Subject: Drive for our belt-driven curtain tracks

Hello,

We sell motorised curtain tracks. Many customers have cabinet doors or inward-opening windows just below the ceiling recess, and a tall drive gets in their way. We need a smart curtain motor in a low box that hangs under the track's end box: at most 80 mm below it, 110 mm long and 55 mm wide, cord aside, and under 550 g with its plug. No screws or vents should show.

The end box is fixed. It takes a round collar 35 mm across and 9.5 mm high, with a groove about 22 to 32 mm across. Two opposite hooks enter the groove, twist, and bear 4.7 mm above the mounting face. A slot 71.9 mm from the shaft takes a locking tongue 8 x 1.6 mm, 3 mm high. A stop in the box meets a 5 mm wide lug that faces the slot, reaching 18.7 mm from the shaft. The shaft has six splines, 8.3 mm across, and drives a 27 mm belt pulley. Fitters push up with about 50 N, often with the splines out of line. One thumb must release the drive.

The heaviest curtains weigh 50 kg and take 60 N at the belt. We want 1.2 N m continuously and 4 m of travel within 35 s, ten runs a day for ten years. In a bedroom it should stay below 40 dB(A) at 1 m. With the power off, drawing by hand may take 5 N more at most. With it on, a tug should start the motor. It also needs Bluetooth, a setting button and a status lamp.

Supply is 100 to 240 V, nominally 230 V, at most 48 W, without earth, through a GB 1002 two-pin plug. Make it IP20. A 30 N tug on the cord must not bring it down.

We plan 100,000 a year at a works cost of 20 euros. The maker is a plastics moulder with a hand assembly line: no more than four slides in a mould, and no plastic welding.

Regards,
Product manager, curtain tracks

## Design

Heights are measured up from the underside, and x runs along the body from its middle.

## What the curtain asks of the shaft

**1. Aim for 97 rpm at 1.2 N m.** The heaviest curtain needs 60 N x 13.5 mm = 0.81 N m, so 1.2 N m leaves room for starting. Four metres is 47 turns of the pulley. At 97 rpm that takes 29 s, which leaves 6 s for soft starts and stops. Ten years make 36,500 runs: 1.7 million output turns and about 300 hours.

## Getting the drive under 80 mm

**2. Put the motor beside the output.** The output, gears and clutch fill heights 32.3 to 70 mm. A 40 mm motor below them would make 78 mm and leave 2 mm for electronics, whose mains side alone needs 18 mm. So the motor stands at x = 27 and the output at x = -26. Three gear stages lie flat between them, and the boards use the space under the clutch. The body is 99 x 47 x 70 mm.

A lying motor with a worm would also be low. At an assumed 50% efficiency and the same ratio it needs 1.2 / (48.5 x 0.5) = 49 mN m. Our motor gives 35.

**3. Buy a 36 x 40 mm brushless motor, 24 V and 18 W.** It has no brushes to wear in 300 hours. The ratio is 45/12 x 49/12 x 38/12 = 48.5. At an assumed 75% efficiency, 35 mN m becomes 1.27 N m, or 1.24 after 0.03 N m of clutch drag. The motor then turns at about 4,700 rpm, within its 4,800. A 1.65 A limit covers the rated peak of 1.9 N m; at the same efficiency it would allow about 2.1.

**4. Use steel where the teeth need it.** At peak the last mesh carries 1.9 N m / 15.2 mm = 125 N. On 5.5 mm of face at module 0.8, with a form factor of 0.3, that is 95 MPa: too much for acetal. The second and final gears are therefore sintered steel. Pressing the second gear's wheel and pinion in one piece also serves the cost aim, as hobbing the pinion would need run-out room beside the wheel.

The first wheel carries 11 N at rated load and 19 N at peak, about 28 MPa with the same form factor. It is acetal, with 15-degree helical teeth for quiet running at motor speed. It is moulded round a case-hardened steel pinion.

## Letting a hand draw the curtain

**5. Disconnect the gears at rest.** Without a clutch, 2 mN m of assumed motor drag becomes 2 x 48.5 / 0.75 = 129 mN m at the output, almost 10 N at the belt. The limit is 5 N.

The final gear turns freely on the shaft and carries a cam with two flats. A spring drags on the roller cage, so the turning cam pushes two 5 mm rollers outward into a pocketed cup on the shaft. After a run the motor turns the cam back 38 degrees. A magnet holds the rollers on the flats, about 1 mm clear of the cup's tips. This needs no solenoid.

**6. Sense movement after the clutch.** An eight-pole ring on the cup passes over two Hall latches on the control board. They see the curtain move even when the gears are free, so a tug can start the motor.

**7. Carry the shaft in two ball bearings.** The peak tooth load is 125 / cos 20 = 133 N. By the lever between the bearings, 82 N of it falls on the upper 688, far below its static rating of some 500 N. The belt tension stays in the track's end box, whose own shaft carries the pulley. The stainless shaft is non-magnetic, so the clutch magnet's flux goes through the rollers.

## Hanging from one collar

**8. Hook on metal.** Two die-cast zinc claws stand in the collar's groove. Their spigots pass through its 1.5 mm floor to a steel plate, so the screws tighten metal on metal and plastic creep cannot loosen them.

**9. Stiffen the top cover with its lips.** The body's weight hangs well to one side of the collar. The cover's 2 mm plate has a second moment of about 47 x 2³ / 12 = 31 mm⁴. Two side lips, 1.2 mm thick and 15 mm deep, add at least 2 x 1.2 x 15³ / 12 = 675 mm⁴ without adding height. Lips 10 mm deep would add only 200 mm⁴ by the same sum, and we estimate that a 30 N tug on the cord would then sink the latch's tongue by 1.8 of its 3 mm.

**10. Lock the twist with a sprung tongue.** A lug on the collar stops the twist one way and an acetal slider the other. Peak torque puts 1.9 / 0.0719 = 26 N on the tongue. It travels 3.6 mm for 3 mm of engagement, against about 3 to 8 N from two springs.

**11. Let the splines find each other.** The coupling's ribs are pointed over their top 1.8 mm, which turns the shaft into line. If the fitter pushes hard, four ribs in the shell stop the gear lid after 0.4 mm, before the case reaches the control board.

## Keeping noise and mains inside

**12. Float a plastic gear case.** Frame and lid are PA6-GF30, with their bearing seats bored after moulding. They weigh roughly 30 g. Zinc would add over 100 g to a drive of some 460 g and break the mass limit. Four silicone mounts separate the case from the housing, and two foam liners damp the long walls.

**13. Use a one-piece shell with two covers.** Half-shells may not be welded here, and their screws would show in a side. Here the housing screws are inside, and film caps cover the four in the underside. The shell takes all four permitted slides. Housings are PC-ABS V0 because mains parts lie inside.

**14. Separate the voltages by a roof.** The supply board rests on ribs above the floor, over an insulating sheet. A bracket clamps it, and the bracket's 1.4 mm roof carries the low-voltage control board. The cord's moulded strain relief bears on the shell's end wall. Keyed plugs join supply, control and motor, and no cable crosses a moving joint. A plunger and a light guide reach from the control board to the underside.

## Making 100,000 a year

- **Moulded:** housings, bracket, gear case, latch slider, first wheel (its teeth are then hobbed), cage, button and light guide. The silicone mounts are pressed.
- **Sintered and hardened:** second gear, final gear and clutch cup.
- **Headed, hardened and ground:** second pin, and first pinion, which is also hobbed.
- **Turned:** output shaft and brass motor pinion. The shaft needs ground seats and milled flats, the pinion hobbed teeth.
- **Metal injection moulded:** stainless coupling, because its splines and pointed ribs come straight from the tool.
- **Die-cast or stamped:** claws and their plate.
- **Wire:** latch springs and drag spring.
- **Die-cut:** caps, liners and insulating sheet.
- **Bought:** motor, bearings, bushes, rollers, magnets, thrust washer, circlip, screws, switch, connectors and cord set. The two circuit boards are etched and soldered.

## Putting it together, and opening it again

1. Lay the top cover upside down. Fit claws, plate, slider and springs.
2. Build the clutch on its shaft. Fit motor, clutch and gears in the frame, grease the teeth and close the lid. Add coupling and mounts.
3. Set the gearbox on the cover's bosses, lower the shell over it and drive four screws.
4. Build the base: button, light guide, sheet, supply board, cord, bracket and control board. Plug in the motor's leads while the base is still outside.
5. Close the base with four screws and cap them.

For service, peel the caps and reverse the order. Holes in the gear lid let the motor's screws out with the case closed.

## Check against the brief

One change called for below is not yet in the model: it has no stored energy to turn the cam back when the supply drops.

- **Size:** met; 70 mm below the end box, 99 mm long, 47 mm wide, against 80, 110 and 55 mm.
- **Mass under 550 g:** to be tested; a sum of the pieces with the plug comes to about 460 g. The boards are modelled bare, so the weight of their electronics has to be worked out too.
- **End box:** met for the sizes given; collar 35 x 9.5 mm, groove 22 to 32 mm, ledges 4.7 mm up, tongue 8 x 1.6 x 3 mm and 71.9 mm from the shaft, lug 5 mm wide and reaching 18.7 mm, spline socket 8.46 mm across at its narrowest for the 8.3 mm shaft. The splines' width and root diameter have to be asked of the buyer.
- **1.2 N m; 4 m in 35 s:** to be tested; calculated at 1.24 N m and 29 s with an assumed efficiency.
- **48 W:** to be tested; 1.65 A x 24 V plus 1 W for control, at an assumed 85%, comes to 48 W with no margin. The supply's losses have to be worked out; if they are higher, the current limit must come down, as 1.9 N m needs only about 1.5 A.
- **Hand force:** missed if power fails in mid-run; to be tested after a finished run. Without power the motor cannot back off, the clutch may stay engaged, and 5 N may be exceeded: the motor's drag alone would then ask almost 10 N. Before release the drive needs stored energy to turn the cam back when the supply drops. The motor itself asks little, 2.8 mN m over 32 rad or about 0.1 J, but the control takes 1 W all the while. The capacitor's size, its place among the supply's parts and a signal that the mains has gone have to be worked out. The magnet's hold on the rollers also needs proof.
- **Tug start, Bluetooth, button, lamp:** provided; function to be tested.
- **Ten years and 40 dB(A):** to be tested.
- **30 N cord tug:** to be tested; plate and lips bend about one common axis, which adds 94 x 36 / 130 x 8.5² = 1,880 mm⁴ with 15 mm lips and 94 x 24 / 118 x 6² = 690 mm⁴ with 10 mm lips. The 15 mm lips thus make the cover (31 + 675 + 1,880) / (31 + 200 + 690) = 2.8 times as stiff as 10 mm lips would. If the sinking comes from the cover's bending alone, the tongue sinks 1.8 / 2.8 = 0.64 of its 3 mm; any give in the collar and claws makes it more. Hanging everything from one collar leaves a hazard open: a much harder tug, by the same sum 30 x 3 / 0.64 = 140 N at most, could still free the drive and drop it on someone. The test must also find the pull at which the tongue lets go, and the buyer must say what pull it has to withstand. If it falls short, the top cover must be made stiffer.
- **50 N push and thumb release:** stops and travel are provided; to be tested.
- **Mains range and insulation:** to be tested, with heat and emissions at full load. The GB 1002 two-pin plug, without earth, is provided.
- **IP20; no visible screws or vents:** met; the largest gap, under the thumb pad, is 8.1 x 3.9 mm against 12.5 mm, and all screws are inside or capped.
- **Four slides, no welding:** met; the shell takes four, and no joint is welded.
- **20 euros:** not costed; a priced parts list must settle it before release. Sintered gears, moulded housings and a clutch without a solenoid serve it.

design.py (build123d, millimetres) builds the pieces and their assembly, and ends with product, the parts list, where each made piece names the folder of its shop programs. Its other words: bodies: what moves as one, the first standing still; joins: how the copies of a body hold; joints: a tree, each at 0 in the pose drawn; stops: copies that meet at the end of a range; couples: gears, screws, belts and cables; followers: pushed along until they touch; springs: their two ends; cables: drawn only; order: each copy with the way it comes from, and how far; show: about six seconds of the product at work; part_of: the larger machine; yearly: how many are made in a year; spec: the ratings, loads, sizes and flows of such a product; drives: what moves each axis. Part 1 of 2:

FILE: design.py
"""Smart curtain motor: the low box drive that twists on under the end box of a belt track.

A 24 V brushless motor turns the output through three gear stages and a roller clutch, which lets go so that the curtain
can be drawn by hand. Housings and upright parts are drawn at their heights above the underside.
"""
import math
from collections import namedtuple

from build123d import *

# Outside
LENGTH, WIDTH, HEIGHT, CORNER = 99, 47, 70, 6
OUTPUT_X = -26
COLLAR_D, COLLAR_TOP, RIM_WALL, HUB_D = 35, 79.5, 1.3, 22
LUG_W, LUG_R, LUG_H = 5, 18.7, 5.3
TONGUE_X, TONGUE_T, TONGUE_W, TONGUE_H = 45.9, 1.6, 8, 3
NOTCH_W, NOTCH_H = 5, 5
COUPLING_D, COUPLING_GAP = 12, 0.6
SEAM, EDGE_R = 68, 0.5

# Mouldings and screws
DRAFT, WALL, RIB, ROOT_R = 0.5, 2.1, 1.2, 0.5
PLAY, SLIDE = 0.1, 0.15  # room a side in moulded seats and guides
SLOPE = math.tan(math.radians(DRAFT))
ROOM_X, ROOM_Y, WAIST = LENGTH / 2 - WALL, WIDTH / 2 - WALL, 52  # the shell's room is narrowest at WAIST
FLOOR, SKIRT = 1.8, 1.2
SCREW_D, PILOT_D, CLEAR_D, BOSS_D = 2.2, 1.8, 2.5, 4.6
SCREW_L, SHORT_SCREW_L, HEAD_BORE = 9.5, 6.5, 4.8
PILLAR_X, PILLAR_Y, PILLAR_D = 42.6, 16.6, 7.2
LEDGE_TOP, PILLAR_FLOOR, PILLAR_SEAT, PILLAR_TOP = 54, 58.1, 59.9, 60.5
PILLARS = [(i * PILLAR_X, j * PILLAR_Y) for i in (-1, 1) for j in (-1, 1)]
STOP_X, STOP_Y, STOP_GAP = (36.4, 38), 16.5, 0.4
COVER_SCREWS = [(x, j * y, top) for x, y, top in ((-43.8, 10, 10.5), (32.5, 18, 7.9)) for j in (-1, 1)]  # with the tops of their bosses
COVER_SEAT, COVER_WELL_D, COVER_WELL_TOP, WEB, SHAFT_W = 2.3, 7, 3.4, 2.4, 5.8
CAP_D, CAP_T = 6.4, 0.25
MOUNT_D, MOUNT_WAIST, FORK_R, FORK_MOUTH, FORK_REACH, MOUNT_SQUEEZE = 8.4, 6.8, 5.3, 6.2, 4, 0.3
SIDE_LIP_X, SIDE_LIP_H = 36, 15
LINER_L, LINER_T, LINER_Z = 58, 2, (33, SEAM - SIDE_LIP_H - 1)

# Bayonet and latch
GROOVE_FLOOR, GROOVE_R, COLLAR_WALL = 72, 0.4, 1.5
GROOVE_CEILING = GROOVE_FLOOR - COLLAR_WALL
CLAW_R, CLAW_HEEL, CLAW_POST, CLAW_REACH, CLAW_LEDGE, CLAW_TOP = (11.25, 15.9), -56, 11, 50, 74.7, 78.3
CLAW_SCREW_R, CLAW_SCREWS, CLAW_THREAD, CLAW_SPIGOT_D, CLAW_RAMP = 13.3, (0, -45), 2, 3.6, (4, 0.7)
CLAW_ANGLES = (0, 180)
CLAW_HOLES = [claw + screw for claw in CLAW_ANGLES for screw in CLAW_SCREWS]
CLAW_PLATE_D, CLAW_PLATE_BORE, CLAW_PLATE_T, CLAW_PLATE_HOLE = 31.5, 21.2, 1.2, 2.2
LATCH_X, LATCH_T, LATCH_W, LATCH_LEG, LATCH_TRAVEL = 45.6, 3, 18.6, 9, 3.6
LATCH_SHELF, LATCH_BAND, CHANNEL_END = 53.5, 64, 54
THUMB_W, THUMB_Z, THUMB_RIB = 7.8, (62, 67.8), 0.8
SPRING_Y, SPRING_D, SPRING_WIRE, SPRING_COILS, SPRING_FREE = 7.4, 3, 0.35, 12, 13

# Gear train, 48.5 to 1, in PAO grease with lithium soap
Gear = namedtuple("Gear", "module teeth shift helix", defaults=[0])
MOTOR_PINION, FIRST_WHEEL = Gear(0.5, 12, 0.3, 15), Gear(0.5, 45, -0.3, -15)
FIRST_PINION, SECOND_WHEEL = Gear(0.6, 12, 0.3), Gear(0.6, 49, -0.3)
SECOND_PINION, FINAL_WHEEL = Gear(0.8, 12, 0.3), Gear(0.8, 38, -0.3)
PRESSURE_ANGLE, BACKLASH = 20, 0.07
MOTOR_PINION_Z, FIRST_WHEEL_Z = (51.2, 56.7), (51.7, 56.2)
SECOND_Z, SECOND_WHEEL_Z, FINAL_WHEEL_Z = 51.2, (57.7, 62.5), (51.6, 57.1)
FIRST_HUB_Z, HUB_TOP, END_FLOAT = 53.2, 62.8, 0.2
BUSH_BORE, BUSH_D, BUSH_L, SECOND_BORE = 3, 5.02, 4, 5  # ISO 2795: sold 0.02 over, and pressed in on a mandrel that leaves the bore at H7
PIN_D, PIN_L, PIN_CHAMFER, SECOND_PIN_TOP, PIN_BOSS_D, BUSH_BOSS_D = BUSH_BORE - 0.03, 18, 0.3, 65.4, 6.4, 8
FIRST_BUSH_Z = FIRST_HUB_Z - END_FLOAT - BUSH_L
PIN_CORE, PIN_PRESS, PIN_SLIP, BUSH_SEAT, BORE_SLIP = 2.6, 2.94, 3, 4.97, 0.03  # seats that are reamed and bored after moulding


def pitch_r(gear):
    return gear.module * gear.teeth / 2 / math.cos(math.radians(gear.helix))


def tip_r(gear):
    return pitch_r(gear) + gear.module * (1 + gear.shift)


SECOND_X = OUTPUT_X + pitch_r(FINAL_WHEEL) + pitch_r(SECOND_PINION)
FIRST_X = SECOND_X + pitch_r(SECOND_WHEEL) + pitch_r(FIRST_PINION)
MOTOR_X = FIRST_X + pitch_r(FIRST_WHEEL) + pitch_r(MOTOR_PINION)

# Gear case and motor
DECK_Z, LID_Z, WELL_Z, CASE_WALL, CASE_DRAFT = (48.5, 50.5), (63, 65), (32.3, 33.8), 1.7, 0.7
CHAMBERS = [(OUTPUT_X, 16.3), (SECOND_X, 15.55), (FIRST_X, 12.6), (MOTOR_X, 7.2)]
LID_SCREWS = [(x, j * y) for x, y in ((-43.6, 8.4), (20.5, 12.6)) for j in (-1, 1)]
LID_PEGS, PEG_D, CORING_D = [(-15.2, j * 15.5) for j in (-1, 1)], 2.4, 2.2
LID_X, LID_Y, LID_RIB_TOP = (-46.2, 41.4), 18.2, 66.8
MOTOR_D, MOTOR_L, MOTOR_BOSS_D, MOTOR_SHAFT, MOTOR_PCD = 36, 40, 13, 3, 25
MOTOR_REAR, MOTOR_ROOM = DECK_Z[0] - MOTOR_L, 0.4
PHASE_ANGLES, SENSOR_ANGLE, MOTOR_OUTLET_R, MOTOR_OUTLET_Z = (209, 214, 219), 147, 18.6, 12.5
PINION_BORE = 2.97

# Output shaft, bearings and clutch
UPPER_BEARING, LOWER_BEARING, BEARING_W = (8, 10.6, 11, 16), (6, 8.2, 8.6, 13), 5  # 688 and 686: ring diameters
SHAFT_Z, SHAFT_D, JOURNAL_D, FLATS, SHAFT_COLLAR_D = (33.5, 71.5), 8, 7.95, 6.5, 9
CLIP_GROOVE_D, CLIP_T, CLIP_D = 5, 0.7, 11
CLIP_Z, UPPER_BEARING_TOP = WELL_Z[1] + BEARING_W, LID_Z[0] + BEARING_W
CAM_D, CAM_FLAT, CAM_Z, CAM_LEAD = 17.5, 5.6, (46, 49.7), 38
ROLLER_D, ROLLER_L = 5, 5
ROLLER_IN = CAM_FLAT + ROLLER_D / 2 + 0.02
ROLLER_OUT = ROLLER_IN / math.cos(math.radians(CAM_LEAD))
CUP_D, CUP_Z, CUP_FLOOR, CUP_SPIGOT_TOP = 28.8, (39.6, 49.5), 44.2, 42.1
CUP_SEAT, CUP_SPIGOT_D = 8.05, 21.85
POCKETS, POCKET_R, POCKET_PITCH_R, POCKET_TIP = 14, 2.6, 10.25, 0.6
CAGE_D, CAGE_FLANGE_D, CAGE_Z = 22.5, 25, (44.6, 51.3)
DRAG_WIRE, DRAG_Z, DRAG_GAP, DRAG_BEND, DRAG_LEG, DRAG_FREE = 1, 50.5, 30, 1.5, 3.4, 26
DRAG_BAY_R, DRAG_SLOT_Y, DRAG_RIDGE, DRAG_FUNNEL = 18.3, (1.9, 5.7), 0.45, 4
DRAG_R = (CAGE_FLANGE_D + DRAG_WIRE) / 2
MAGNET_D, MAGNET_BORE, MAGNET_T, THRUST_T = 11, 8.2, 1.5, 0.3
ENCODER_D, ENCODER_BORE, ENCODER_H = 28, 22, 7.5
SPLINES, SPLINE_MAJOR, SPLINE_MINOR, SPLINE_W = 6, 8.6, 6.4, 1.8  # takes the splined shaft of the track's pulley
SPLINE_MOUTH, SPLINE_ROOF = 8.9, 1.8

# Boards, button and cord
BOARD_X, SUPPLY_Y, CONTROL_Y = (-41.2, 8), 20.9, 20.5
SUPPLY_Z, SUPPLY_T, CONTROL_Z, CONTROL_T = 5.3, 1.6, 27.6, 1.2
SUPPLY_TOP, CONTROL_TOP = SUPPLY_Z + SUPPLY_T, CONTROL_Z + CONTROL_T
SUPPLY_PEGS, SUPPLY_PEG_D = [(BOARD_X[0], -19), (BOARD_X[1], -19)], 2
ANTENNA_X, ANTENNA_Y, EAR_X, EAR_Y, EAR_CHAMFER = -46.5, 7.2, 17.4, 14, 3.2
LEAD_NOTCH_X, LEAD_NOTCH_Y = (0.8, 5.2), 16.4
BRACKET_WALL, BARRIER_Z, FOOT_T, CORE_WAY, TAB_X, TAB_Y = 1.3, (25.3, 26.7), 1.6, 5.2, -46, (4.6, 7.4)
BRACKET_SCREWS = [(x, j * y) for x, y in ((-44, 17.4), (10.9, 13.6)) for j in (-1, 1)]
CONTROL_SCREWS, CONTROL_RESTS, REST_D = [(-26.5, 17), (3, -17)], [(-38, -17), (-38, 17), (-21, -17), (4, 13)], 3
SHEET_T = 0.5
SHEET_X = (BOARD_X[0] + BRACKET_WALL + 0.8, BOARD_X[1] - BRACKET_WALL - 0.3)
GUIDE_X, GUIDE_Y, GUIDE_D, GUIDE_BORE, GUIDE_TOP = 14.4, 18.1, 6.2, 4.2, 23.4
PLUNGER_D, PLUNGER_FLANGE_D, PLUNGER_FLANGE_T, PLUNGER_GAP = 4, 5.6, 1.2, 0.3
DISH_D, DISH_DEPTH = 6.8, 0.8
LAMP_CUP_D, LAMP_CUP_Z = 3.4, (CONTROL_Z - 1.5, CONTROL_Z - PLUNGER_GAP)
SWITCH_SIZE, SWITCH_STEM_D, SWITCH_H, SWITCH_TRAVEL = (3, 2.5, 1.2), 1.5, 1.6, 0.2
CORD_D, CORD_Z, MAINS_LEAD = 4.8, 2.5, 2  # H03VV-F 2 x 0.5
RELIEF_X, RELIEF_W, OUTLET_X, OUTLET_Y = (-47.5, -41.4), 12.6, -44.8, 3.2
PLUG_AT = (5, 45, 0)
Connector = namedtuple("Connector", "length width height mated span")  # span: between its outer wires
PH, PH_SMD, PH3_SMD = Connector(5.9, 4.5, 6, 8, 2), Connector(7.95, 5, 6.6, 8.6, 2), Connector(9.95, 5, 6.6, 8.6, 4)  # JST headers
GH6_SMD, VH = Connector(10.75, 4.25, 4.05, 7.3, 6.25), Connector(11.8, 13.4, 8.5, 18.2, 7.92)
VH_BASE, VH_POST, VH_POST_Z, VH_HOLE = (2, 5.2), 1.14, 4.4, 1.7
MAINS_SOCKET, SUPPLY_SOCKET = (-20.3, 0), (3, 17.8)
POWER_SOCKET, SENSOR_SOCKET, MOTOR_SOCKET = (3, 10.2), (0.5, 3.2), (2.5, -7.9)
LEAD, SENSOR_LEAD, RISER_R = 1.2, 2, 20.2
ENCODER_POLES = 8

LOW = (Align.CENTER, Align.CENTER, Align.MIN)


def polar(r, angle):
    return r * math.cos(math.radians(angle)), r * math.sin(math.radians(angle))


def post(d, z0, z1, draft=0.0, mode=Mode.ADD):
    """A round post or hole at each active location, d across at z0; with draft it narrows toward z1."""
    d1 = d - 2 * abs(z1 - z0) * math.tan(math.radians(draft))
    with Locations((0, 0, min(z0, z1))):
        if draft:
            Cone(*((d / 2, d1 / 2) if z1 > z0 else (d1 / 2, d / 2)), abs(z1 - z0), align=LOW, mode=mode)
        else:
            Cylinder(d / 2, abs(z1 - z0), align=LOW, mode=mode)


def block(xs, ys, z0, z1, draft=0.0, mode=Mode.ADD):
    """A block that spans xs and ys at z0; with draft it narrows toward z1."""
    with BuildSketch(Plane.XY.offset(z0), mode=Mode.PRIVATE) as base:
        with Locations((sum(xs) / 2, sum(ys) / 2)):
            Rectangle(abs(xs[1] - xs[0]), abs(ys[1] - ys[0]))
    extrude(base.sketch, abs(z1 - z0), dir=(0, 0, math.copysign(1, z1 - z0)), taper=draft, mode=mode)


def turned(*points, mode=Mode.ADD):
    """Revolves a profile of (radius, z) points about z."""
    with BuildSketch(Plane.XZ, mode=Mode.PRIVATE) as profile:
        Polygon(*points, align=None)
    revolve(profile.sketch, Axis.Z, mode=mode)


def blend(builder, z, r=ROOT_R):
    """Rounds the inside corners that the last feature left on the level z."""
    part, corners = builder.part, []
    for edge in builder.edges(Select.LAST).filter_by(Plane.XY).filter_by_position(Axis.Z, z - 0.01, z + 0.01):
        across = (edge % 0.5).cross(Vector(0, 0, 0.05))
        if sum(part.is_inside(edge @ 0.5 + across * i + Vector(0, 0, 0.05 * j)) for i in (-1, 1) for j in (-1, 1)) == 3:
            corners.append(edge)
    fillet(corners, r)


def body_outline(z, inset=0.0):
    with BuildSketch(Plane.XY.offset(z), mode=Mode.PRIVATE) as outline:
        RectangleRounded(LENGTH - 2 * inset, WIDTH - 2 * inset, CORNER - inset)
    return outline.sketch


def flatted(z, d, across):
    """A circle with two flats that face along x."""
    with BuildSketch(Plane.XY.offset(z), mode=Mode.PRIVATE) as outline:
        Circle(d / 2)
        Rectangle(across, d + 1, mode=Mode.INTERSECT)
    return outline.sketch


def sector(z, radii, start, end, corner, inset=0.0):
    """A part of a ring between two angles."""
    with BuildSketch(Plane.XY.offset(z), mode=Mode.PRIVATE) as outline:
        Circle(radii[1])
        Circle(radii[0], mode=Mode.SUBTRACT)
        Polygon((0, 0), polar(30, start), polar(30, (start + end) / 2), polar(30, end), align=None, mode=Mode.INTERSECT)
        fillet(outline.vertices(), corner)
        if inset:
            offset(amount=-inset)
    return outline.sketch


def teeth(gear, z):
    """Involute teeth with rounded roots; the first tooth lies on +x."""
    r, tip = pitch_r(gear), tip_r(gear)
    alpha = math.atan(math.tan(math.radians(PRESSURE_ANGLE)) / math.cos(math.radians(gear.helix)))
    base, root = r * math.cos(alpha), tip - 2.25 * gear.module
    foot, pitch = max(base, root + 0.25 * gear.module), 360 / gear.teeth
    half = (math.pi / 2 + 2 * gear.shift * math.tan(math.radians(PRESSURE_ANGLE))) / gear.teeth - BACKLASH / 2 / r

    def flank(radius, side, middle):
        roll = math.acos(base / radius)
        return polar(radius, middle + side * math.degrees(half + math.tan(alpha) - alpha - math.tan(roll) + roll))

    with BuildSketch(Plane.XY.offset(z), mode=Mode.PRIVATE) as outline:
        with BuildLine():
            for middle in (k * pitch for k in range(gear.teeth)):
                for side in (-1, 1):
                    ThreePointArc(*(flank(radius, side, middle) for radius in (foot, (foot + tip) / 2, tip)))
                ThreePointArc(flank(tip, -1, middle), polar(tip, middle), flank(tip, 1, middle))
                ThreePointArc(flank(foot, 1, middle), polar(root, middle + pitch / 2), flank(foot, -1, middle + pitch))
        make_face()
    return outline.sketch


def twist(gear, rise):
    """Degrees by which a helical tooth turns over that rise."""
    return math.degrees(rise * math.tan(math.radians(gear.helix)) / pitch_r(gear))


def helical(gear, z0, z1):
    return Solid.extrude_linear_with_rotation(teeth(gear, z0).face(), (0, 0, z0), (0, 0, z1 - z0), twist(gear, z1 - z0))


def meshed(wheel_angle, wheel, pinion):
    """The angle of a pinion that stands on the +x side of its wheel."""
    return 180 + 180 / pinion.teeth - wheel_angle * wheel.teeth / pinion.teeth


# ---------------------------------------------------------------- housing

def shell_room(upper):
    """The room above or below the shell's waist; it widens toward the open ends."""
    with BuildPart(mode=Mode.PRIVATE) as room:
        end = SEAM if upper else 0
        loft([body_outline(WAIST, WALL), body_outline(end, WALL - abs(end - WAIST) * SLOPE)])
        if not upper:
            extrude(body_outline(0, SKIRT), FLOOR)
    return room.part


def boss_shaft(x, y, top, inward=0.0, wider=0.0):
    """The room over a boss of the bottom cover's screws; it widens up to the waist. inward moves it off the wall."""
    half = SHAFT_W / 2
    with BuildPart(mode=Mode.PRIVATE) as shaft:
        if x < 0:
            block((inward - ROOM_X, x + half), (y - half - wider, y + half + wider), WAIST, top, DRAFT)
        else:
            block((x - half - wider, x + half + wider), (math.copysign(ROOM_Y - inward, y), y - math.copysign(half, y)), WAIST, top, DRAFT)
    return shaft.part


def make_body_shell():
    with BuildPart() as shell:
        extrude(body_outline(0), SEAM)
        add([shell_room(True), shell_room(False)], mode=Mode.SUBTRACT)
        # Bosses for the bottom cover, each on a web and under a strip of wall that is drawn upward
        for x, y, top in COVER_SCREWS:
            add(boss_shaft(x, y, top, inward=-1) - boss_shaft(x, y, top, wider=1))
            if x < 0:
                block((-ROOM_X - 1, x), (y - WEB / 2, y + WEB / 2), top, COVER_WELL_TOP, 1)
            else:
                block((x - WEB / 2, x + WEB / 2), (y, math.copysign(ROOM_Y + 1, y)), top, COVER_WELL_TOP, 1)
            with Locations((x, y)):
                post(BOSS_D, top, COVER_WELL_TOP, 1)
                post(PILOT_D, COVER_WELL_TOP, min(top, COVER_SEAT + SHORT_SCREW_L + 0.6), DRAFT, Mode.SUBTRACT)
        # Corner ledges with short pillars for the mounts, and ribs that stop the gear lid when the coupling is pushed
        with BuildSketch(Plane.XY.offset(WAIST)):
            with Locations(*[(x + math.copysign(PILLAR_D / 2, x), y + math.copysign(PILLAR_D / 2, y)) for x, y in PILLARS]):
                RectangleRounded(2 * PILLAR_D + 0.4, 2 * PILLAR_D + 0.4, PILLAR_D / 2 + 0.2)
            RectangleRounded(LENGTH - WALL, WIDTH - WALL, CORNER - WALL / 2, mode=Mode.INTERSECT)
        extrude(amount=LEDGE_TOP - WAIST)
        for x, y in PILLARS:
            block([math.copysign(stop, x) for stop in STOP_X], (math.copysign(STOP_Y, y), math.copysign(ROOM_Y + 1, y)), WAIST, LID_Z[0] - STOP_GAP, DRAFT)
        with Locations(*PILLARS):
            post(PILLAR_D, PILLAR_TOP, LEDGE_TOP, -DRAFT)
            post(HEAD_BORE, PILLAR_FLOOR, WAIST, -3, Mode.SUBTRACT)
            post(CLEAR_D, PILLAR_FLOOR, PILLAR_TOP, mode=Mode.SUBTRACT)
            post(CLEAR_D + 0.6, PILLAR_FLOOR, PILLAR_FLOOR + 0.4, 45, Mode.SUBTRACT)
            post(BOSS_D, PILLAR_SEAT, PILLAR_TOP, -20, Mode.SUBTRACT)
        # Shelf of the latch, cut back to pass the motor, with its spring pegs and thumb window
        with BuildSketch(Plane.XY.offset(WAIST)):
            with Locations((LATCH_X + 0.5, 0)):
                Rectangle(LATCH_T + 2, LATCH_W)
            with Locations((MOTOR_X, 0)):
                Circle(MOTOR_D / 2 + MOTOR_ROOM, mode=Mode.SUBTRACT)
        extrude(amount=LATCH_SHELF - WAIST)
        with Locations(*[(LATCH_X, side * SPRING_Y) for side in (-1, 1)]):
            post(2, LATCH_SHELF, LATCH_SHELF + 2.4, 12)
        block((ROOM_X, LENGTH), (-THUMB_W / 2 - SLIDE, THUMB_W / 2 + SLIDE), THUMB_Z[0] - LATCH_TRAVEL - 0.3, SEAM, mode=Mode.SUBTRACT)
        # Cord notch
        with BuildSketch(Plane.YZ.offset(-LENGTH / 2)):
            SlotOverall(2 * NOTCH_H, NOTCH_W, rotation=90)
        extrude(amount=WALL, mode=Mode.SUBTRACT)
    return shell.part


def make_top_cover():
    rim, hub, ceiling = COLLAR_D / 2, HUB_D / 2, GROOVE_CEILING
    hole, lean = COUPLING_D / 2 + COUPLING_GAP, 0.1
    back, flank = LATCH_X - LATCH_T / 2 - PLAY, LATCH_W / 2 + SLIDE
    with BuildPart() as collar:
        turned((rim - COLLAR_WALL, SEAM), (rim, SEAM), (rim, HEIGHT), (rim - lean, COLLAR_TOP), (rim - RIM_WALL, COLLAR_TOP),
               (rim - RIM_WALL - lean, GROOVE_FLOOR), (hub + lean, GROOVE_FLOOR), (hub, COLLAR_TOP), (hole, COLLAR_TOP),
               (hole, COLLAR_TOP - COLLAR_WALL), (hub - COLLAR_WALL, COLLAR_TOP - COLLAR_WALL),
               (hub - COLLAR_WALL + lean, ceiling), (rim - COLLAR_WALL - lean, ceiling))
        fillet(collar.edges().group_by(Axis.Z)[-1], 0.3)
        fillet(collar.edges().filter_by(GeomType.CIRCLE).filter_by_position(Axis.Z, GROOVE_FLOOR - 0.01, GROOVE_FLOOR + 0.01).sort_by(SortBy.RADIUS)[-1], GROOVE_R)
        # Twist stop
        block((rim - 1, LUG_R), (-LUG_W / 2, LUG_W / 2), HEIGHT, HEIGHT + LUG_H, 1)
        # Holes for the claws' spigots
        with Locations(*[polar(CLAW_SCREW_R, angle) for angle in CLAW_HOLES]):
            post(CLAW_SPIGOT_D + 2 * PLAY, ceiling, GROOVE_FLOOR, mode=Mode.SUBTRACT)
    with BuildPart() as cover:
        extrude(body_outline(SEAM), HEIGHT - SEAM)
        fillet(cover.edges().group_by(Axis.Z)[-1], EDGE_R)
        with Locations((OUTPUT_X, 0)):
            post(COLLAR_D - 1, SEAM, HEIGHT, mode=Mode.SUBTRACT)
            add(collar.part)
        block((TONGUE_X - TONGUE_T / 2 - SLIDE, TONGUE_X + TONGUE_T / 2 + SLIDE), (-TONGUE_W / 2 - SLIDE, TONGUE_W / 2 + SLIDE), SEAM, HEIGHT, mode=Mode.SUBTRACT)
        # Locating lip, broken for the mounts and the latch; its deep sides are the beams on which the body hangs from the collar
        for side in (-1, 1):
            block((-SIDE_LIP_X, SIDE_LIP_X), (side * (ROOM_Y - RIB), side * ROOM_Y), SEAM, SEAM - SIDE_LIP_H, DRAFT)
        block((-ROOM_X, RIB - ROOM_X), (-11, 11), SEAM, SEAM - 2, 2)
        # Channel that guides the latch and its springs
        block((back - RIB, ROOM_X), (-flank - RIB, flank + RIB), SEAM, CHANNEL_END, DRAFT)
        block((back, LENGTH / 2), (-flank, flank), SEAM, CHANNEL_END, -DRAFT, Mode.SUBTRACT)
        # Screw bosses with a lead-in, which pass through the mounts and locate the drive
        with Locations(*PILLARS):
            post(BOSS_D, SEAM, PILLAR_SEAT, DRAFT)
            blend(cover, SEAM)
            chamfer(cover.edges().filter_by_position(Axis.Z, PILLAR_SEAT - 0.01, PILLAR_SEAT + 0.01), 0.4)
            post(PILOT_D, PILLAR_SEAT, SEAM + 0.4, DRAFT, Mode.SUBTRACT)
    return cover.part


def make_bottom_cover():
    guides = [(GUIDE_X, side * GUIDE_Y) for side in (-1, 1)]
    with BuildPart() as cover:
        extrude(body_outline(0, SKIRT + PLAY), FLOOR)
        # Wells of its four screws, each with a recess for a cap
        with Locations(*[(x, y) for x, y, _ in COVER_SCREWS]):
            post(COVER_WELL_D, FLOOR, COVER_WELL_TOP, 1)
            post(CAP_D + 2 * PLAY, 0, CAP_T, mode=Mode.SUBTRACT)
            post(HEAD_BORE, 0, COVER_SEAT, 1, Mode.SUBTRACT)
            post(CLEAR_D, COVER_SEAT, COVER_WELL_TOP, mode=Mode.SUBTRACT)
        # Guides for the button and the light guide, each webbed to a boss of the bracket
        with Locations(*guides):
            post(GUIDE_D, GUIDE_TOP, FLOOR, -DRAFT)
            blend(cover, FLOOR)
        for guide, boss in zip(guides, BRACKET_SCREWS[2:]):
            with BuildSketch(Plane.XY.offset(FLOOR)):
                SlotArc(Edge.make_line(boss, guide), BOSS_D - 0.8)
            extrude(amount=SUPPLY_TOP - FLOOR, taper=1)
        with Locations(*guides):
            post(GUIDE_BORE, GUIDE_TOP, 0, -DRAFT, Mode.SUBTRACT)
        # Finger dish round the button
        with Locations(guides[0]):
            Cone(DISH_D / 2, GUIDE_BORE / 2, DISH_DEPTH, align=LOW, mode=Mode.SUBTRACT)
        # Ribs and pegs that carry the supply board, and the bosses of the bracket
        for x, way in zip(BOARD_X, (1, -1)):
            block((x, x + way * BRACKET_WALL), (-SUPPLY_Y, SUPPLY_Y), FLOOR, SUPPLY_Z, 1)
        with Locations(*SUPPLY_PEGS):
            post(SUPPLY_PEG_D, SUPPLY_TOP - 0.3, FLOOR, -1)
        with Locations(*BRACKET_SCREWS):
            post(BOSS_D, SUPPLY_TOP, FLOOR, -1)
            post(PILOT_D, SUPPLY_TOP, SUPPLY_TOP + FOOT_T - SHORT_SCREW_L - 0.6, DRAFT, Mode.SUBTRACT)
        # Stiffeners under the motor
        for side in (-1, 1):
            block((BOARD_X[1] - 0.5, PILLAR_X + RIB / 2), (side * 9 - RIB / 2, side * 9 + RIB / 2), FLOOR, FLOOR + 3, 1)
        block((PILLAR_X - RIB / 2, PILLAR_X + RIB / 2), (-PILLAR_Y, PILLAR_Y), FLOOR, FLOOR + 3, 1)
        # Cord way
        block((-LENGTH / 2, RELIEF_X[0] + 2), (-NOTCH_W / 2, NOTCH_W / 2), 0, FLOOR, mode=Mode.SUBTRACT)
    return cover.part


def make_screw_cap():  # a self-adhesive disc
    with BuildPart() as cap:
        post(CAP_D, 0, CAP_T)
    return cap.part


def liner_corners():
    """The liner's outline about the shell's waist."""
    end, low, high = LINER_L / 2, LINER_Z[0] - WAIST, LINER_Z[1] - WAIST
    return [(-end, low), (end, low), (end, high), (-end, high)]


def make_sound_liner():
    with BuildPart() as liner:
        with BuildSketch() as outline:
            Polygon(*liner_corners(), align=None)
            fillet(outline.vertices(), 1)
        extrude(amount=LINER_T / 2, both=True)
    return liner.part


# ---------------------------------------------------------------- latch

def make_latch_slider():
    back, face = LATCH_X - LATCH_T / 2, LATCH_X + LATCH_T / 2
    with BuildPart() as slider:
        with BuildSketch(Plane.YZ.offset(TONGUE_X)) as tongue:
            with Locations((0, SEAM)):
                Rectangle(TONGUE_W, HEIGHT + TONGUE_H - SEAM, align=(Align.CENTER, Align.MIN))
            chamfer(tongue.vertices().group_by(Axis.Y)[-1], 0.3)
        extrude(amount=TONGUE_T / 2, both=True)
        # Cross bar, leg and spring pegs
        block((back, face), (-LATCH_W / 2, LATCH_W / 2), LATCH_BAND, SEAM)
        block((back, face), (-LATCH_LEG / 2, LATCH_LEG / 2), LATCH_SHELF + LATCH_TRAVEL, LATCH_BAND)
        for side in (-1, 1):
            block((LATCH_X - 0.7, LATCH_X + 0.7), (side * SPRING_Y - 0.7, side * SPRING_Y + 0.7), LATCH_BAND - 2, LATCH_BAND)
        # Ribbed thumb pad, flush with the end face and cored from behind
        middle, tall = sum(THUMB_Z) / 2, THUMB_Z[1] - THUMB_Z[0]
        with BuildSketch(Plane.YZ.offset(face)):
            with Locations((0, middle)):
                RectangleRounded(THUMB_W, tall, 0.6)
        extrude(amount=LENGTH / 2 - THUMB_RIB - face)
        with BuildSketch(Plane.YZ.offset(LENGTH / 2 - THUMB_RIB)):
            with Locations((0, middle)), GridLocations(0, 2, 1, 3):
                Rectangle(THUMB_W - 1.4, 1.1)
        extrude(amount=THUMB_RIB, taper=5)
        with BuildSketch(Plane.YZ.offset(back)):
            with Locations((0, middle)):
                RectangleRounded(THUMB_W - 3, tall - 3, 0.6)
        extrude(amount=LATCH_T, taper=2, mode=Mode.SUBTRACT)
    return slider.part


def make_latch_spring():
    with BuildPart() as spring:
        post(SPRING_D, 0, LATCH_BAND - LATCH_SHELF)
        post(SPRING_D - 2 * SPRING_WIRE, 0, LATCH_BAND - LATCH_SHELF, mode=Mode.SUBTRACT)
    return spring.part


def make_latch_claw(thread=True):  # a hook of the track's end box turns under its ledge
    with BuildPart() as claw:
        for end, z in ((CLAW_REACH, CLAW_TOP), (CLAW_POST, GROOVE_FLOOR)):
            loft([sector(CLAW_LEDGE, CLAW_R, CLAW_HEEL, end, 0.6), sector(z, CLAW_R, CLAW_HEEL, end, 0.6, inset=0.1)], ruled=True)
        # Lead-in ramp under the free end
        with BuildSketch(Plane.YZ.rotated((0, 0, CLAW_REACH))):
            Polygon((-CLAW_RAMP[0], CLAW_LEDGE), (CLAW_RAMP[0], CLAW_LEDGE), (0, CLAW_LEDGE + CLAW_RAMP[1]), align=None)
        extrude(amount=20, mode=Mode.SUBTRACT)
        # Spigots that reach through the groove's floor, so that the screws are tightened on metal
        with Locations(*[polar(CLAW_SCREW_R, angle) for angle in CLAW_SCREWS]):
            post(CLAW_SPIGOT_D, GROOVE_FLOOR, GROOVE_CEILING, 1)
            if thread:
                post(CLAW_THREAD, GROOVE_CEILING, CLAW_TOP, mode=Mode.SUBTRACT)
    return claw.part


def make_claw_plate():  # spreads the claws' pull under the groove's floor
    with BuildPart() as plate:
        post(CLAW_PLATE_D, 0, CLAW_PLATE_T)
        post(CLAW_PLATE_BORE, 0, CLAW_PLATE_T, mode=Mode.SUBTRACT)
        with Locations(*[polar(CLAW_SCREW_R, angle) for angle in CLAW_HOLES]):
            post(CLAW_PLATE_HOLE, 0, CLAW_PLATE_T, mode=Mode.SUBTRACT)
    return plate.part


# ---------------------------------------------------------------- gear case

def drag_slot(z, side, inner, lean=0.0):
    with BuildSketch(Plane.XY.offset(z), mode=Mode.PRIVATE) as slot:
        outer = DRAG_SLOT_Y[1] + lean
        with Locations((OUTPUT_X - DRAG_BAY_R - lean, side * (inner + outer) / 2)):
            Rectangle(5, outer - inner, align=(Align.MIN, Align.CENTER))
    return slot.sketch


def make_gear_frame(stock=0.0):  # stock: what the mould leaves on the diameters of the seats
    well_r, seat, pilot_floor = CHAMBERS[0][1], LOWER_BEARING[3], LID_Z[1] - SCREW_L - 0.8
    bay_y, funnel = DRAG_SLOT_Y[1] + CASE_WALL, LID_Z[0] - DRAG_FUNNEL
    with BuildPart() as frame:
        # Walls round the four chambers, the motor plate and the clutch well
        for x, r in CHAMBERS:
            with Locations((x, 0)):
                post(2 * (r + CASE_WALL), DECK_Z[0], LID_Z[0], CASE_DRAFT)
        with Locations((MOTOR_X, 0)):
            post(MOTOR_D, *DECK_Z, 1)
        with Locations((OUTPUT_X, 0)):
            post(2 * (well_r + CASE_WALL), DECK_Z[0], WELL_Z[0], CASE_DRAFT)
        with Locations(*LID_SCREWS, *LID_PEGS):
            post(BOSS_D, LID_Z[0], DECK_Z[0], -CASE_DRAFT)
        with Locations((SECOND_X, 0)):
            post(PIN_BOSS_D, DECK_Z[0], SECOND_PIN_TOP - PIN_L - RIB, 1)
        block((OUTPUT_X - DRAG_BAY_R - CASE_WALL, OUTPUT_X), (-bay_y, bay_y), DECK_Z[0], LID_Z[0], CASE_DRAFT)
        for x, r in CHAMBERS:
            with Locations((x, 0)):
                post(2 * r + 0.2, LID_Z[0], WELL_Z[1] if x == OUTPUT_X else DECK_Z[1], CASE_DRAFT, Mode.SUBTRACT)
        # Seat of the lower bearing
        with Locations((OUTPUT_X, 0)):
            post(seat + 2 * CASE_WALL, WELL_Z[1], CLIP_Z - END_FLOAT, 1)
            blend(frame, WELL_Z[1])
            post(seat + BORE_SLIP - stock, WELL_Z[1], CLIP_Z, mode=Mode.SUBTRACT)
            post(seat + 0.6, CLIP_Z - END_FLOAT, CLIP_Z - 0.8, 35, Mode.SUBTRACT)
            post(seat - 2, *WELL_Z, mode=Mode.SUBTRACT)
        # Two slots in the wall, in plain sight, lead the drag spring's legs down either side of the rib that stops them
        for side in (-1, 1):
            throat = drag_slot(funnel, side, DRAG_SLOT_Y[0])
            loft([throat, drag_slot(LID_Z[0], side, DRAG_RIDGE, 0.1)], mode=Mode.SUBTRACT)
            extrude(throat, funnel - DRAG_Z + DRAG_WIRE / 2, dir=(0, 0, -1), taper=CASE_DRAFT, mode=Mode.SUBTRACT)
        # Seats of the first gear's bush and of the second pin
        with Locations((FIRST_X, 0)):
            post(BUSH_BOSS_D, DECK_Z[1], FIRST_BUSH_Z + BUSH_L, 1)
            blend(frame, DECK_Z[1], 0.4)
            post(BUSH_SEAT - stock, DECK_Z[0], LID_Z[0], mode=Mode.SUBTRACT)
        with Locations((SECOND_X, 0)):
            post(PIN_BOSS_D, DECK_Z[1], SECOND_Z - END_FLOAT, 1)
            blend(frame, DECK_Z[1], 0.4)
            post(PIN_CORE, WELL_Z[0], SECOND_Z, mode=Mode.SUBTRACT)
            post(PIN_PRESS - stock, SECOND_PIN_TOP - PIN_L, SECOND_Z, mode=Mode.SUBTRACT)
        # Pilot and screw holes of the motor
        with Locations((MOTOR_X, 0)):
            post(MOTOR_BOSS_D + BORE_SLIP - stock, *DECK_Z, mode=Mode.SUBTRACT)
            with PolarLocations(MOTOR_PCD / 2, 2, 90):
                post(3.3, *DECK_Z, mode=Mode.SUBTRACT)
        # Screw holes and pegs for the lid
        with Locations(*LID_SCREWS):
            post(PILOT_D, LID_Z[0], pilot_floor, CASE_DRAFT, Mode.SUBTRACT)
            post(CORING_D, DECK_Z[0], pilot_floor - RIB, CASE_DRAFT, Mode.SUBTRACT)
        with Locations(*LID_PEGS):
            post(PEG_D, LID_Z[0], LID_Z[1] - 0.5)
            post(PEG_D, LID_Z[1] - 0.5, LID_Z[1], 30)
            post(CORING_D, DECK_Z[0], LID_Z[0] - 2, CASE_DRAFT, Mode.SUBTRACT)
    return frame.part


def make_gear_lid(stock=0.0):
    seat = UPPER_BEARING[3]
    with BuildPart() as lid:
        with BuildSketch(Plane.XY.offset(LID_Z[0])):
            with Locations((sum(LID_X) / 2, 0)):
                Rectangle(LID_X[1] - LID_X[0], 2 * LID_Y)
            # Forks for the mounts, open toward the corners
            with Locations(*PILLARS):
                Circle(FORK_R)
                Circle(MOUNT_WAIST / 2, mode=Mode.SUBTRACT)
            for x, y in PILLARS:
                with Locations(Location((x, y), math.degrees(math.atan2(math.copysign(1, y), math.copysign(1, x))))):
                    Rectangle(8, FORK_MOUTH, align=(Align.MIN, Align.CENTER), mode=Mode.SUBTRACT)
            Rectangle(2 * (PILLAR_X + FORK_REACH), 2 * (PILLAR_Y + FORK_REACH), mode=Mode.INTERSECT)
        extrude(amount=LID_Z[1] - LID_Z[0])
        # Bosses and ribs
        with Locations((OUTPUT_X, 0)):
            post(seat + 2 * CASE_WALL, LID_Z[1], UPPER_BEARING_TOP + 1.3, 1)
            blend(lid, LID_Z[1])
        for x, d, top in ((FIRST_X, BUSH_BOSS_D, LID_Z[0] + BUSH_L), (SECOND_X, PIN_BOSS_D, LID_RIB_TOP)):
            with Locations((x, 0)):
                post(d, LID_Z[1], top, 2)
                blend(lid, LID_Z[1])
        for y in (-LID_Y + 0.8, LID_Y - 0.8):
            block((-37, 37), (y - RIB / 2, y + RIB / 2), LID_Z[1], LID_RIB_TOP, 2)
        block((OUTPUT_X, LID_X[1] - 1), (-RIB / 2, RIB / 2), LID_Z[1], LID_RIB_TOP, 2)
        for x in (SECOND_X, FIRST_X, 36):
            block((x - RIB / 2, x + RIB / 2), (0.8 - LID_Y, LID_Y - 0.8), LID_Z[1], LID_RIB_TOP, 2)
        # Seat of the upper bearing, in which its outer ring floats
        with Locations((OUTPUT_X, 0)):
            post(seat + BORE_SLIP - stock, LID_Z[0], UPPER_BEARING_TOP + END_FLOAT, mode=Mode.SUBTRACT)
            post(seat + 0.6, LID_Z[0], LID_Z[0] + 0.6, 35, Mode.SUBTRACT)
            post(seat - 2.4, UPPER_BEARING_TOP, HEIGHT, mode=Mode.SUBTRACT)
        # Seats of the first gear's bush and of the second pin
        with Locations((FIRST_X, 0)):
            post(BUSH_SEAT - stock, LID_Z[0], LID_Z[0] + BUSH_L, mode=Mode.SUBTRACT)
        with Locations((SECOND_X, 0)):
            post(PIN_CORE, LID_Z[0], LID_RIB_TOP, mode=Mode.SUBTRACT)
            post(PIN_SLIP - stock, LID_Z[0], SECOND_PIN_TOP + 0.3, mode=Mode.SUBTRACT)
            post(PIN_SLIP + 0.6, LID_Z[0], LID_Z[0] + 0.5, 45, Mode.SUBTRACT)
        with Locations(*LID_SCREWS):
            post(CLEAR_D, *LID_Z, mode=Mode.SUBTRACT)
        with Locations(*LID_PEGS):
            post(PEG_D + 0.15, *LID_Z, mode=Mode.SUBTRACT)
        # Holes through which the motor's screws come out with the lid on
        with Locations((MOTOR_X, 0)), PolarLocations(MOTOR_PCD / 2, 2, 90):
            post(6.4, *LID_Z, mode=Mode.SUBTRACT)
    return lid.part


def make_vibration_mount():  # drawn free: pillar and top cover squeeze it
    bore, flange, waist = BOSS_D / 2, MOUNT_D / 2, MOUNT_WAIST / 2
    foot, top = PILLAR_TOP - MOUNT_SQUEEZE, SEAM + MOUNT_SQUEEZE
    with BuildPart() as mount:
        turned((bore, foot), (flange, foot), (flange, LID_Z[0]), (waist, LID_Z[0]),
               (waist, LID_Z[1]), (flange, LID_Z[1]), (flange, top), (bore, top))
        ends = mount.edges().filter_by(GeomType.CIRCLE).group_by(Axis.Z)
        fillet(ends[0] + ends[-1], 0.6)
    return mount.part


# ---------------------------------------------------------------- gears

def make_motor_pinion():
    z0, z1 = MOTOR_PINION_Z
    with BuildPart() as pinion:
        add(helical(MOTOR_PINION, z0, z1))
        post(PINION_BORE, z0, z1, mode=Mode.SUBTRACT)
        post(PINION_BORE + 0.6, z0, z0 + 0.4, 45, Mode.SUBTRACT)
    return pinion.part


def make_first_pinion():  # in one with its two journals, which turn in bushes with 0.03 of clearance
    with BuildPart() as pinion:
        with Locations((0, 0, FIRST_BUSH_Z)):
            add(make_pin(PIN_D, LID_Z[0] + BUSH_L - FIRST_BUSH_Z))
        extrude(teeth(FIRST_PINION, FIRST_HUB_Z), HUB_TOP - FIRST_HUB_Z)
    return pinion.part


def make_first_gear(blank=False):  # moulded round the foot of the first pinion's teeth; the blank is as moulded, before hobbing
    z0, z1 = FIRST_WHEEL_Z
    with BuildPart() as gear:
        if blank:
            post(2 * tip_r(FIRST_WHEEL), z0, z1)
        else:
            add(helical(FIRST_WHEEL, z0, z1))
        post(18, z0, FIRST_HUB_Z, 5, Mode.SUBTRACT)
        blend(gear, FIRST_HUB_Z)
        extrude(teeth(FIRST_PINION, FIRST_HUB_Z), z1 - FIRST_HUB_Z, mode=Mode.SUBTRACT)
    return gear.part


def make_second_pin():  # ground 0.03 under the bushes' bore
    return make_pin(PIN_D, PIN_L)


def dish(inner_d, outer_d, z, depth):
    """A ring-shaped hollow in a sintered piece, with 10 degrees of draft; a negative depth goes up into a lower face."""
    lean = abs(depth) * math.tan(math.radians(10))
    turned((inner_d / 2, z), (inner_d / 2 + lean, z - depth), (outer_d / 2 - lean, z - depth), (outer_d / 2, z), mode=Mode.SUBTRACT)


def make_second_gear(bore=SECOND_BORE):
    z0, z1 = SECOND_WHEEL_Z
    with BuildPart() as gear:
        extrude(teeth(SECOND_PINION, SECOND_Z), z0 - SECOND_Z)
        extrude(teeth(SECOND_WHEEL, z0), z1 - z0)
        dish(9.6, 23, z1, 2.5)
        post(8.6, z1, HUB_TOP, 12)
        post(bore, SECOND_Z, HUB_TOP, mode=Mode.SUBTRACT)
        # Lead-ins for the bushes
        for z, way in ((SECOND_Z, 1), (HUB_TOP, -1)):
            post(SECOND_BORE + 0.7, z, z + way * 0.3, 35, Mode.SUBTRACT)
    return gear.part


def make_final_gear(bore=SHAFT_D):  # with the clutch cam and the journal of the cage
    z0, z1 = FINAL_WHEEL_Z
    with BuildPart() as gear:
        extrude(teeth(FINAL_WHEEL, z0), z1 - z0)
        dish(11.6, 23, z1, 2.7)
        post(CAM_D, CAM_Z[1], z0)
        blend(gear, z0)
        extrude(flatted(CAM_Z[0], CAM_D, 2 * CAM_FLAT), CAM_Z[1] - CAM_Z[0])
        post(bore, CAM_Z[0], z1, mode=Mode.SUBTRACT)
    return gear.part


# ---------------------------------------------------------------- clutch and output

def make_clutch_cage():
    foot, top = CAGE_Z
    with BuildPart() as cage:
        post(CAGE_D, CAM_Z[1], foot, DRAFT)
        post(CAM_D + 2 * PLAY, CAM_Z[1], foot, -DRAFT, Mode.SUBTRACT)
        block((-CAGE_D, CAGE_D), (-ROLLER_D / 2 - PLAY, ROLLER_D / 2 + PLAY), CAM_Z[1], foot, -DRAFT, Mode.SUBTRACT)
        post(CAGE_FLANGE_D, CAM_Z[1], top)
        post(CAM_D + 2 * PLAY, CAM_Z[1], top, mode=Mode.SUBTRACT)
        chamfer(cage.edges().group_by(Axis.Z)[-1].sort_by(SortBy.RADIUS)[0], ROOT_R)
    return cage.part


def drag_path():
    """Most of a turn round the cage, with both ends bent outward on the -x side."""
    with BuildLine(mode=Mode.PRIVATE) as path:
        CenterArc((0, 0), DRAG_R, DRAG_GAP / 2 - 180, 360 - DRAG_GAP)
        for side in (-1, 1):
            angle = side * (180 - DRAG_GAP / 2)
            centre = Vector(polar(DRAG_R + DRAG_BEND, angle))
            start, middle, end = (centre + Vector(polar(DRAG_BEND, angle + side * turn)) for turn in (180, 135, 90))
            ThreePointArc(start, middle, end)
            Line(end, end + Vector(polar(DRAG_LEG, angle)))
    return path.wire()


def make_drag_spring():  # holds the cage back with 30 mNm while the cam turns
    path = drag_path()
    with BuildPart() as spring:
        with BuildSketch(Plane(path @ 0, z_dir=path % 0)):
            Circle(DRAG_WIRE / 2)
        sweep(path=path)
    return spring.part


def cup_room(z):
    """Pockets that meet in rounded tips, with no land between them on which a roller could wedge."""
    with BuildSketch(Plane.XY.offset(z), mode=Mode.PRIVATE) as room:
        Circle(POCKET_PITCH_R)
        with PolarLocations(POCKET_PITCH_R, POCKETS):
            Circle(POCKET_R)
        fillet(room.vertices().filter_by(lambda v: math.hypot(v.X, v.Y) < POCKET_PITCH_R + POCKET_R / 2), POCKET_TIP)
    return room.sketch


def make_clutch_cup():  # the rollers clear its tips while the cam is within 27 degrees of the middle
    with BuildPart() as cup:
        post(CUP_D, CUP_SPIGOT_TOP, CUP_Z[1])
        post(CUP_SPIGOT_D, CUP_Z[0], CUP_SPIGOT_TOP)
        blend(cup, CUP_SPIGOT_TOP)
        dish(11.6, 18.6, CUP_Z[0], -2.4)
        extrude(cup_room(CUP_FLOOR), CUP_Z[1] - CUP_FLOOR, mode=Mode.SUBTRACT)
        extrude(flatted(CUP_Z[0], CUP_SEAT, FLATS), CUP_FLOOR - CUP_Z[0], mode=Mode.SUBTRACT)
    return cup.part


CUP_FLATS_Z, COUPLING_FLATS_Z = (CLIP_Z + CLIP_T + 0.05, CUP_FLOOR + 0.15), (UPPER_BEARING_TOP, SHAFT_Z[1])
SHAFT_COLLAR_Z, SHAFT_FLATS, SHAFT_CHAMFER = (FINAL_WHEEL_Z[1] + 0.3, LID_Z[0]), FLATS - PLAY, 0.4


def make_output_shaft():  # not magnetic, so that the clutch magnet's flux crosses from cam to cup through the rollers
    tail, journal, collar, seat = LOWER_BEARING[0] / 2, JOURNAL_D / 2, SHAFT_COLLAR_D / 2, SHAFT_D / 2
    with BuildPart() as shaft:
        turned((0, SHAFT_Z[0]), (tail - SHAFT_CHAMFER, SHAFT_Z[0]), (tail, SHAFT_Z[0] + SHAFT_CHAMFER), (tail, CLIP_Z),
               (CLIP_GROOVE_D / 2, CLIP_Z), (CLIP_GROOVE_D / 2, CUP_FLATS_Z[0]), (journal - SHAFT_CHAMFER, CUP_FLATS_Z[0]),
               (journal, CUP_FLATS_Z[0] + SHAFT_CHAMFER), (journal, SHAFT_COLLAR_Z[0]), (collar, SHAFT_COLLAR_Z[0]),
               (collar, SHAFT_COLLAR_Z[1]), (seat, SHAFT_COLLAR_Z[1]), (seat, SHAFT_Z[1] - SHAFT_CHAMFER),
               (seat - SHAFT_CHAMFER, SHAFT_Z[1]), (0, SHAFT_Z[1]))
        # Flats for the cup and for the coupling
        for side in (-1, 1):
            for zs in (CUP_FLATS_Z, COUPLING_FLATS_Z):
                block((side * SHAFT_FLATS / 2, side * SHAFT_D), (-SHAFT_D, SHAFT_D), *zs, mode=Mode.SUBTRACT)
    return shaft.part


def spline_socket(z):
    with BuildSketch(Plane.XY.offset(z), mode=Mode.PRIVATE) as socket:
        with PolarLocations(SPLINE_MAJOR / 4, SPLINES, 30):
            RectangleRounded(SPLINE_MAJOR / 2, SPLINE_W, 0.4)
        Circle(SPLINE_MINOR / 2)
    return socket.sketch


def spline_mouth():
    """Each slot flares until it meets the next, so that every rib has a pointed roof that turns the pulley's shaft into line."""
    low, flare = COLLAR_TOP - SPLINE_ROOF, SPLINE_MOUTH / 2 * math.sin(math.pi / SPLINES) + PLAY
    with BuildPart(mode=Mode.PRIVATE) as mouth:
        for k in range(SPLINES):
            with BuildSketch(Plane.YZ.rotated((0, 0, 30 + k * 360 / SPLINES))):
                Polygon((PLAY - SPLINE_W / 2, low), (SPLINE_W / 2 - PLAY, low), (flare, COLLAR_TOP), (-flare, COLLAR_TOP), align=None)
            extrude(amount=SPLINE_MOUTH)
        post(SPLINE_MOUTH, COLLAR_TOP, low, 2, Mode.INTERSECT)
    return mouth.part


COUPLING_BORE, COUPLING_SHOULDER = SHAFT_D + PLAY, UPPER_BEARING_TOP + 0.5

def make_output_coupling():
    r, foot = COUPLING_D / 2, UPPER_BEARING[1] / 2 - 0.1
    with BuildPart() as coupling:
        turned((0, UPPER_BEARING_TOP), (foot, UPPER_BEARING_TOP), (r, COUPLING_SHOULDER), (r - 0.1, COLLAR_TOP - 0.3),
               (r - 0.4, COLLAR_TOP), (0, COLLAR_TOP))
        extrude(spline_socket(COLLAR_TOP), COLLAR_TOP - SHAFT_Z[1], dir=(0, 0, -1), taper=DRAFT, mode=Mode.SUBTRACT)
        add(spline_mouth(), mode=Mode.SUBTRACT)
        # Seat on the shaft's flats
        extrude(flatted(UPPER_BEARING_TOP, COUPLING_BORE, FLATS), SHAFT_Z[1] - UPPER_BEARING_TOP, mode=Mode.SUBTRACT)
    return coupling.part


# ---------------------------------------------------------------- boards and their fittings

CONTROL_PILOT = CONTROL_TOP - SHORT_SCREW_L - 0.6


def make_board_bracket():  # stands on the supply board and clamps it; its roof is the barrier, and carries the control board
    inside = (BOARD_X[0] + BRACKET_WALL, BOARD_X[1] - BRACKET_WALL)
    with BuildPart() as bracket:
        block(BOARD_X, (-SUPPLY_Y, SUPPLY_Y), SUPPLY_TOP, BARRIER_Z[1], DRAFT)
        block(inside, (-WIDTH, WIDTH), SUPPLY_TOP, BARRIER_Z[0], DRAFT, Mode.SUBTRACT)
        # Ways for the mains cores and the 24 V leads
        block((BOARD_X[0] - 1, inside[0] + 1), (-CORE_WAY, CORE_WAY), SUPPLY_TOP, SUPPLY_TOP + VH.height, 1, Mode.SUBTRACT)
        block(LEAD_NOTCH_X, (LEAD_NOTCH_Y, WIDTH), *BARRIER_Z, mode=Mode.SUBTRACT)
        # Feet, and two tabs that hold the cord's strain relief down
        with BuildSketch(Plane.XY.offset(SUPPLY_TOP)):
            for x, y in BRACKET_SCREWS:
                wall = BOARD_X[0] + BRACKET_WALL / 2 if x < 0 else BOARD_X[1] - BRACKET_WALL / 2
                with Locations(((x + wall) / 2, y)):
                    Rectangle(abs(x - wall), BOSS_D)
            with Locations(*BRACKET_SCREWS):
                Circle(BOSS_D / 2)
                Circle(CLEAR_D / 2, mode=Mode.SUBTRACT)
        extrude(amount=FOOT_T)
        for side in (-1, 1):
            block((TAB_X, BOARD_X[0]), (side * TAB_Y[0], side * TAB_Y[1]), SUPPLY_TOP, SUPPLY_TOP + FOOT_T)
            block((BOARD_X[0], inside[0] - 0.3), (side * CORE_WAY, side * TAB_Y[1]), SUPPLY_TOP, SUPPLY_TOP + FOOT_T)
        # Rests and blind bosses for the control board
        with Locations(*CONTROL_RESTS):
            post(REST_D, BARRIER_Z[1], CONTROL_Z, 2)
        with Locations(*CONTROL_SCREWS):
            post(BOSS_D, BARRIER_Z[1], CONTROL_Z, 2)
            post(BOSS_D, BARRIER_Z[0], CONTROL_PILOT - RIB, 1)
            post(PILOT_D, CONTROL_Z, CONTROL_PILOT, DRAFT, Mode.SUBTRACT)
    return bracket.part


def make_supply_board():  # 100 to 240 V AC in, 24 V out
    with BuildPart() as board:
        block(BOARD_X, (-SUPPLY_Y, SUPPLY_Y), 0, SUPPLY_T)
        with Locations(*SUPPLY_PEGS):
            post(SUPPLY_PEG_D + 2 * PLAY, 0, SUPPLY_T, mode=Mode.SUBTRACT)
        with Locations(MAINS_SOCKET), GridLocations(0, VH.span, 1, 2):
            post(VH_HOLE, 0, SUPPLY_T, mode=Mode.SUBTRACT)
    return board.part


def control_outline():
    """Corners of the control board: a tongue for the antenna, two ears beside the motor for switch and lamp, and a notch for the 24 V leads."""
    left = [(ANTENNA_X, ANTENNA_Y), (BOARD_X[0], ANTENNA_Y), (BOARD_X[0], CONTROL_Y)]
    notch = [(LEAD_NOTCH_X[0], CONTROL_Y), (LEAD_NOTCH_X[0], LEAD_NOTCH_Y), (LEAD_NOTCH_X[1], LEAD_NOTCH_Y), (LEAD_NOTCH_X[1], CONTROL_Y)]
    ear = [(EAR_X, CONTROL_Y), (EAR_X, EAR_Y + EAR_CHAMFER), (EAR_X - EAR_CHAMFER, EAR_Y), (BOARD_X[1], EAR_Y)]
    return [(x, -y) for x, y in left + ear] + (left + notch + ear)[::-1]


def make_control_board():  # Bluetooth controller, motor driver and Hall latches
    with BuildPart() as board:
        with BuildSketch() as outline:
            Polygon(*control_outline(), align=None)
            fillet(outline.vertices(), 1)
            with Locations(*CONTROL_SCREWS):
                Circle(CLEAR_D / 2, mode=Mode.SUBTRACT)
        extrude(amount=CONTROL_T)
    return board.part


def make_insulating_sheet():  # a second layer between the supply board and the outside
    with BuildPart() as sheet:
        block(SHEET_X, (-SUPPLY_Y, SUPPLY_Y), 0, SHEET_T)
    return sheet.part


def make_button():
    r, flange, top = PLUNGER_D / 2, GUIDE_TOP + PLUNGER_FLANGE_T, CONTROL_Z - SWITCH_H - PLUNGER_GAP
    with BuildPart() as button:
        turned((0, 0), (r - 0.3, 0), (r, 0.3), (r, 3), (r - 0.6, 4), (r - 0.6, GUIDE_TOP - 5), (r, GUIDE_TOP - 4), (r, GUIDE_TOP),
               (PLUNGER_FLANGE_D / 2, GUIDE_TOP), (PLUNGER_FLANGE_D / 2, flange), (1.2, flange), (1, top), (0, top))
    return button.part


def make_light_guide():  # shut in between its guide and the control board, with a cup round the lamp
    r = PLUNGER_D / 2
    with BuildPart() as guide:
        turned((0, 0), (r - 0.3, 0), (r, 0.3), (r, GUIDE_TOP), (PLUNGER_FLANGE_D / 2, GUIDE_TOP), (PLUNGER_FLANGE_D / 2, LAMP_CUP_Z[1]), (0, LAMP_CUP_Z[1]))
        post(LAMP_CUP_D, *LAMP_CUP_Z, mode=Mode.SUBTRACT)
    return guide.part


# ---------------------------------------------------------------- bought parts

def make_motor_case():  # with the grommets of its phase and sensor leads, and open behind the shaft's tail
    r, face = MOTOR_D / 2, DECK_Z[0]
    with BuildPart() as case:
        turned((0, MOTOR_REAR), (r - 0.5, MOTOR_REAR), (r, MOTOR_REAR + 0.5), (r, face - 1), (r - 1, face), (MOTOR_BOSS_D / 2, face),
               (MOTOR_BOSS_D / 2, DECK_Z[1] - 0.4), (MOTOR_BOSS_D / 2 - 0.4, DECK_Z[1]), (0, DECK_Z[1]))
        for angle in (PHASE_ANGLES[1], SENSOR_ANGLE):
            with BuildSketch(Plane.YZ.rotated((0, 0, angle))):
                with Locations((0, MOTOR_OUTLET_Z)):
                    SlotOverall(5.4, 3)
            extrude(amount=MOTOR_OUTLET_R)
        post(MOTOR_SHAFT + 0.05, MOTOR_REAR, DECK_Z[1], mode=Mode.SUBTRACT)
        post(18, MOTOR_REAR + 7, face - 6, mode=Mode.SUBTRACT)
        with PolarLocations(MOTOR_PCD / 2, 2, 90):
            post(3, face - 5, face, mode=Mode.SUBTRACT)
    return case.part


def make_motor_rotor():
    with BuildPart() as rotor:
        post(MOTOR_SHAFT, MOTOR_REAR + 1.6, MOTOR_PINION_Z[1])
        post(17, MOTOR_REAR + 7.1, DECK_Z[0] - 6.1)
    return rotor.part


def make_ring(bore, d, height, edge=0.0):
    with BuildPart() as ring:
        post(d, 0, height)
        post(bore, 0, height, mode=Mode.SUBTRACT)
        if edge:
            chamfer(ring.edges().filter_by(GeomType.CIRCLE), edge)
    return ring.part


def make_inner_ring(bearing):
    return make_ring(bearing[0], bearing[1], BEARING_W)


def make_outer_ring(bearing):  # with its two sunk shields
    bore, r = bearing[2] / 2, bearing[3] / 2
    with BuildPart() as ring:
        turned((bore, 0.15), (r - 0.9, 0.15), (r - 0.9, 0), (r - 0.2, 0), (r, 0.2), (r, BEARING_W - 0.2), (r - 0.2, BEARING_W),
               (r - 0.9, BEARING_W), (r - 0.9, BEARING_W - 0.15), (bore, BEARING_W - 0.15))
    return ring.part


def make_pin(d, length):
    with BuildPart() as pin:
        post(d, 0, length)
        chamfer(pin.edges().filter_by(GeomType.CIRCLE), PIN_CHAMFER)
    return pin.part


def make_circlip():
    with BuildPart() as clip:
        with BuildSketch():
            Circle(CLIP_D / 2)
            Circle(CLIP_GROOVE_D / 2, mode=Mode.SUBTRACT)
            Polygon((0, -2.05), (2, -2.05), (6, -3), (6, 3), (2, 2.05), (0, 2.05), align=None, mode=Mode.SUBTRACT)
        extrude(amount=CLIP_T)
    return clip.part
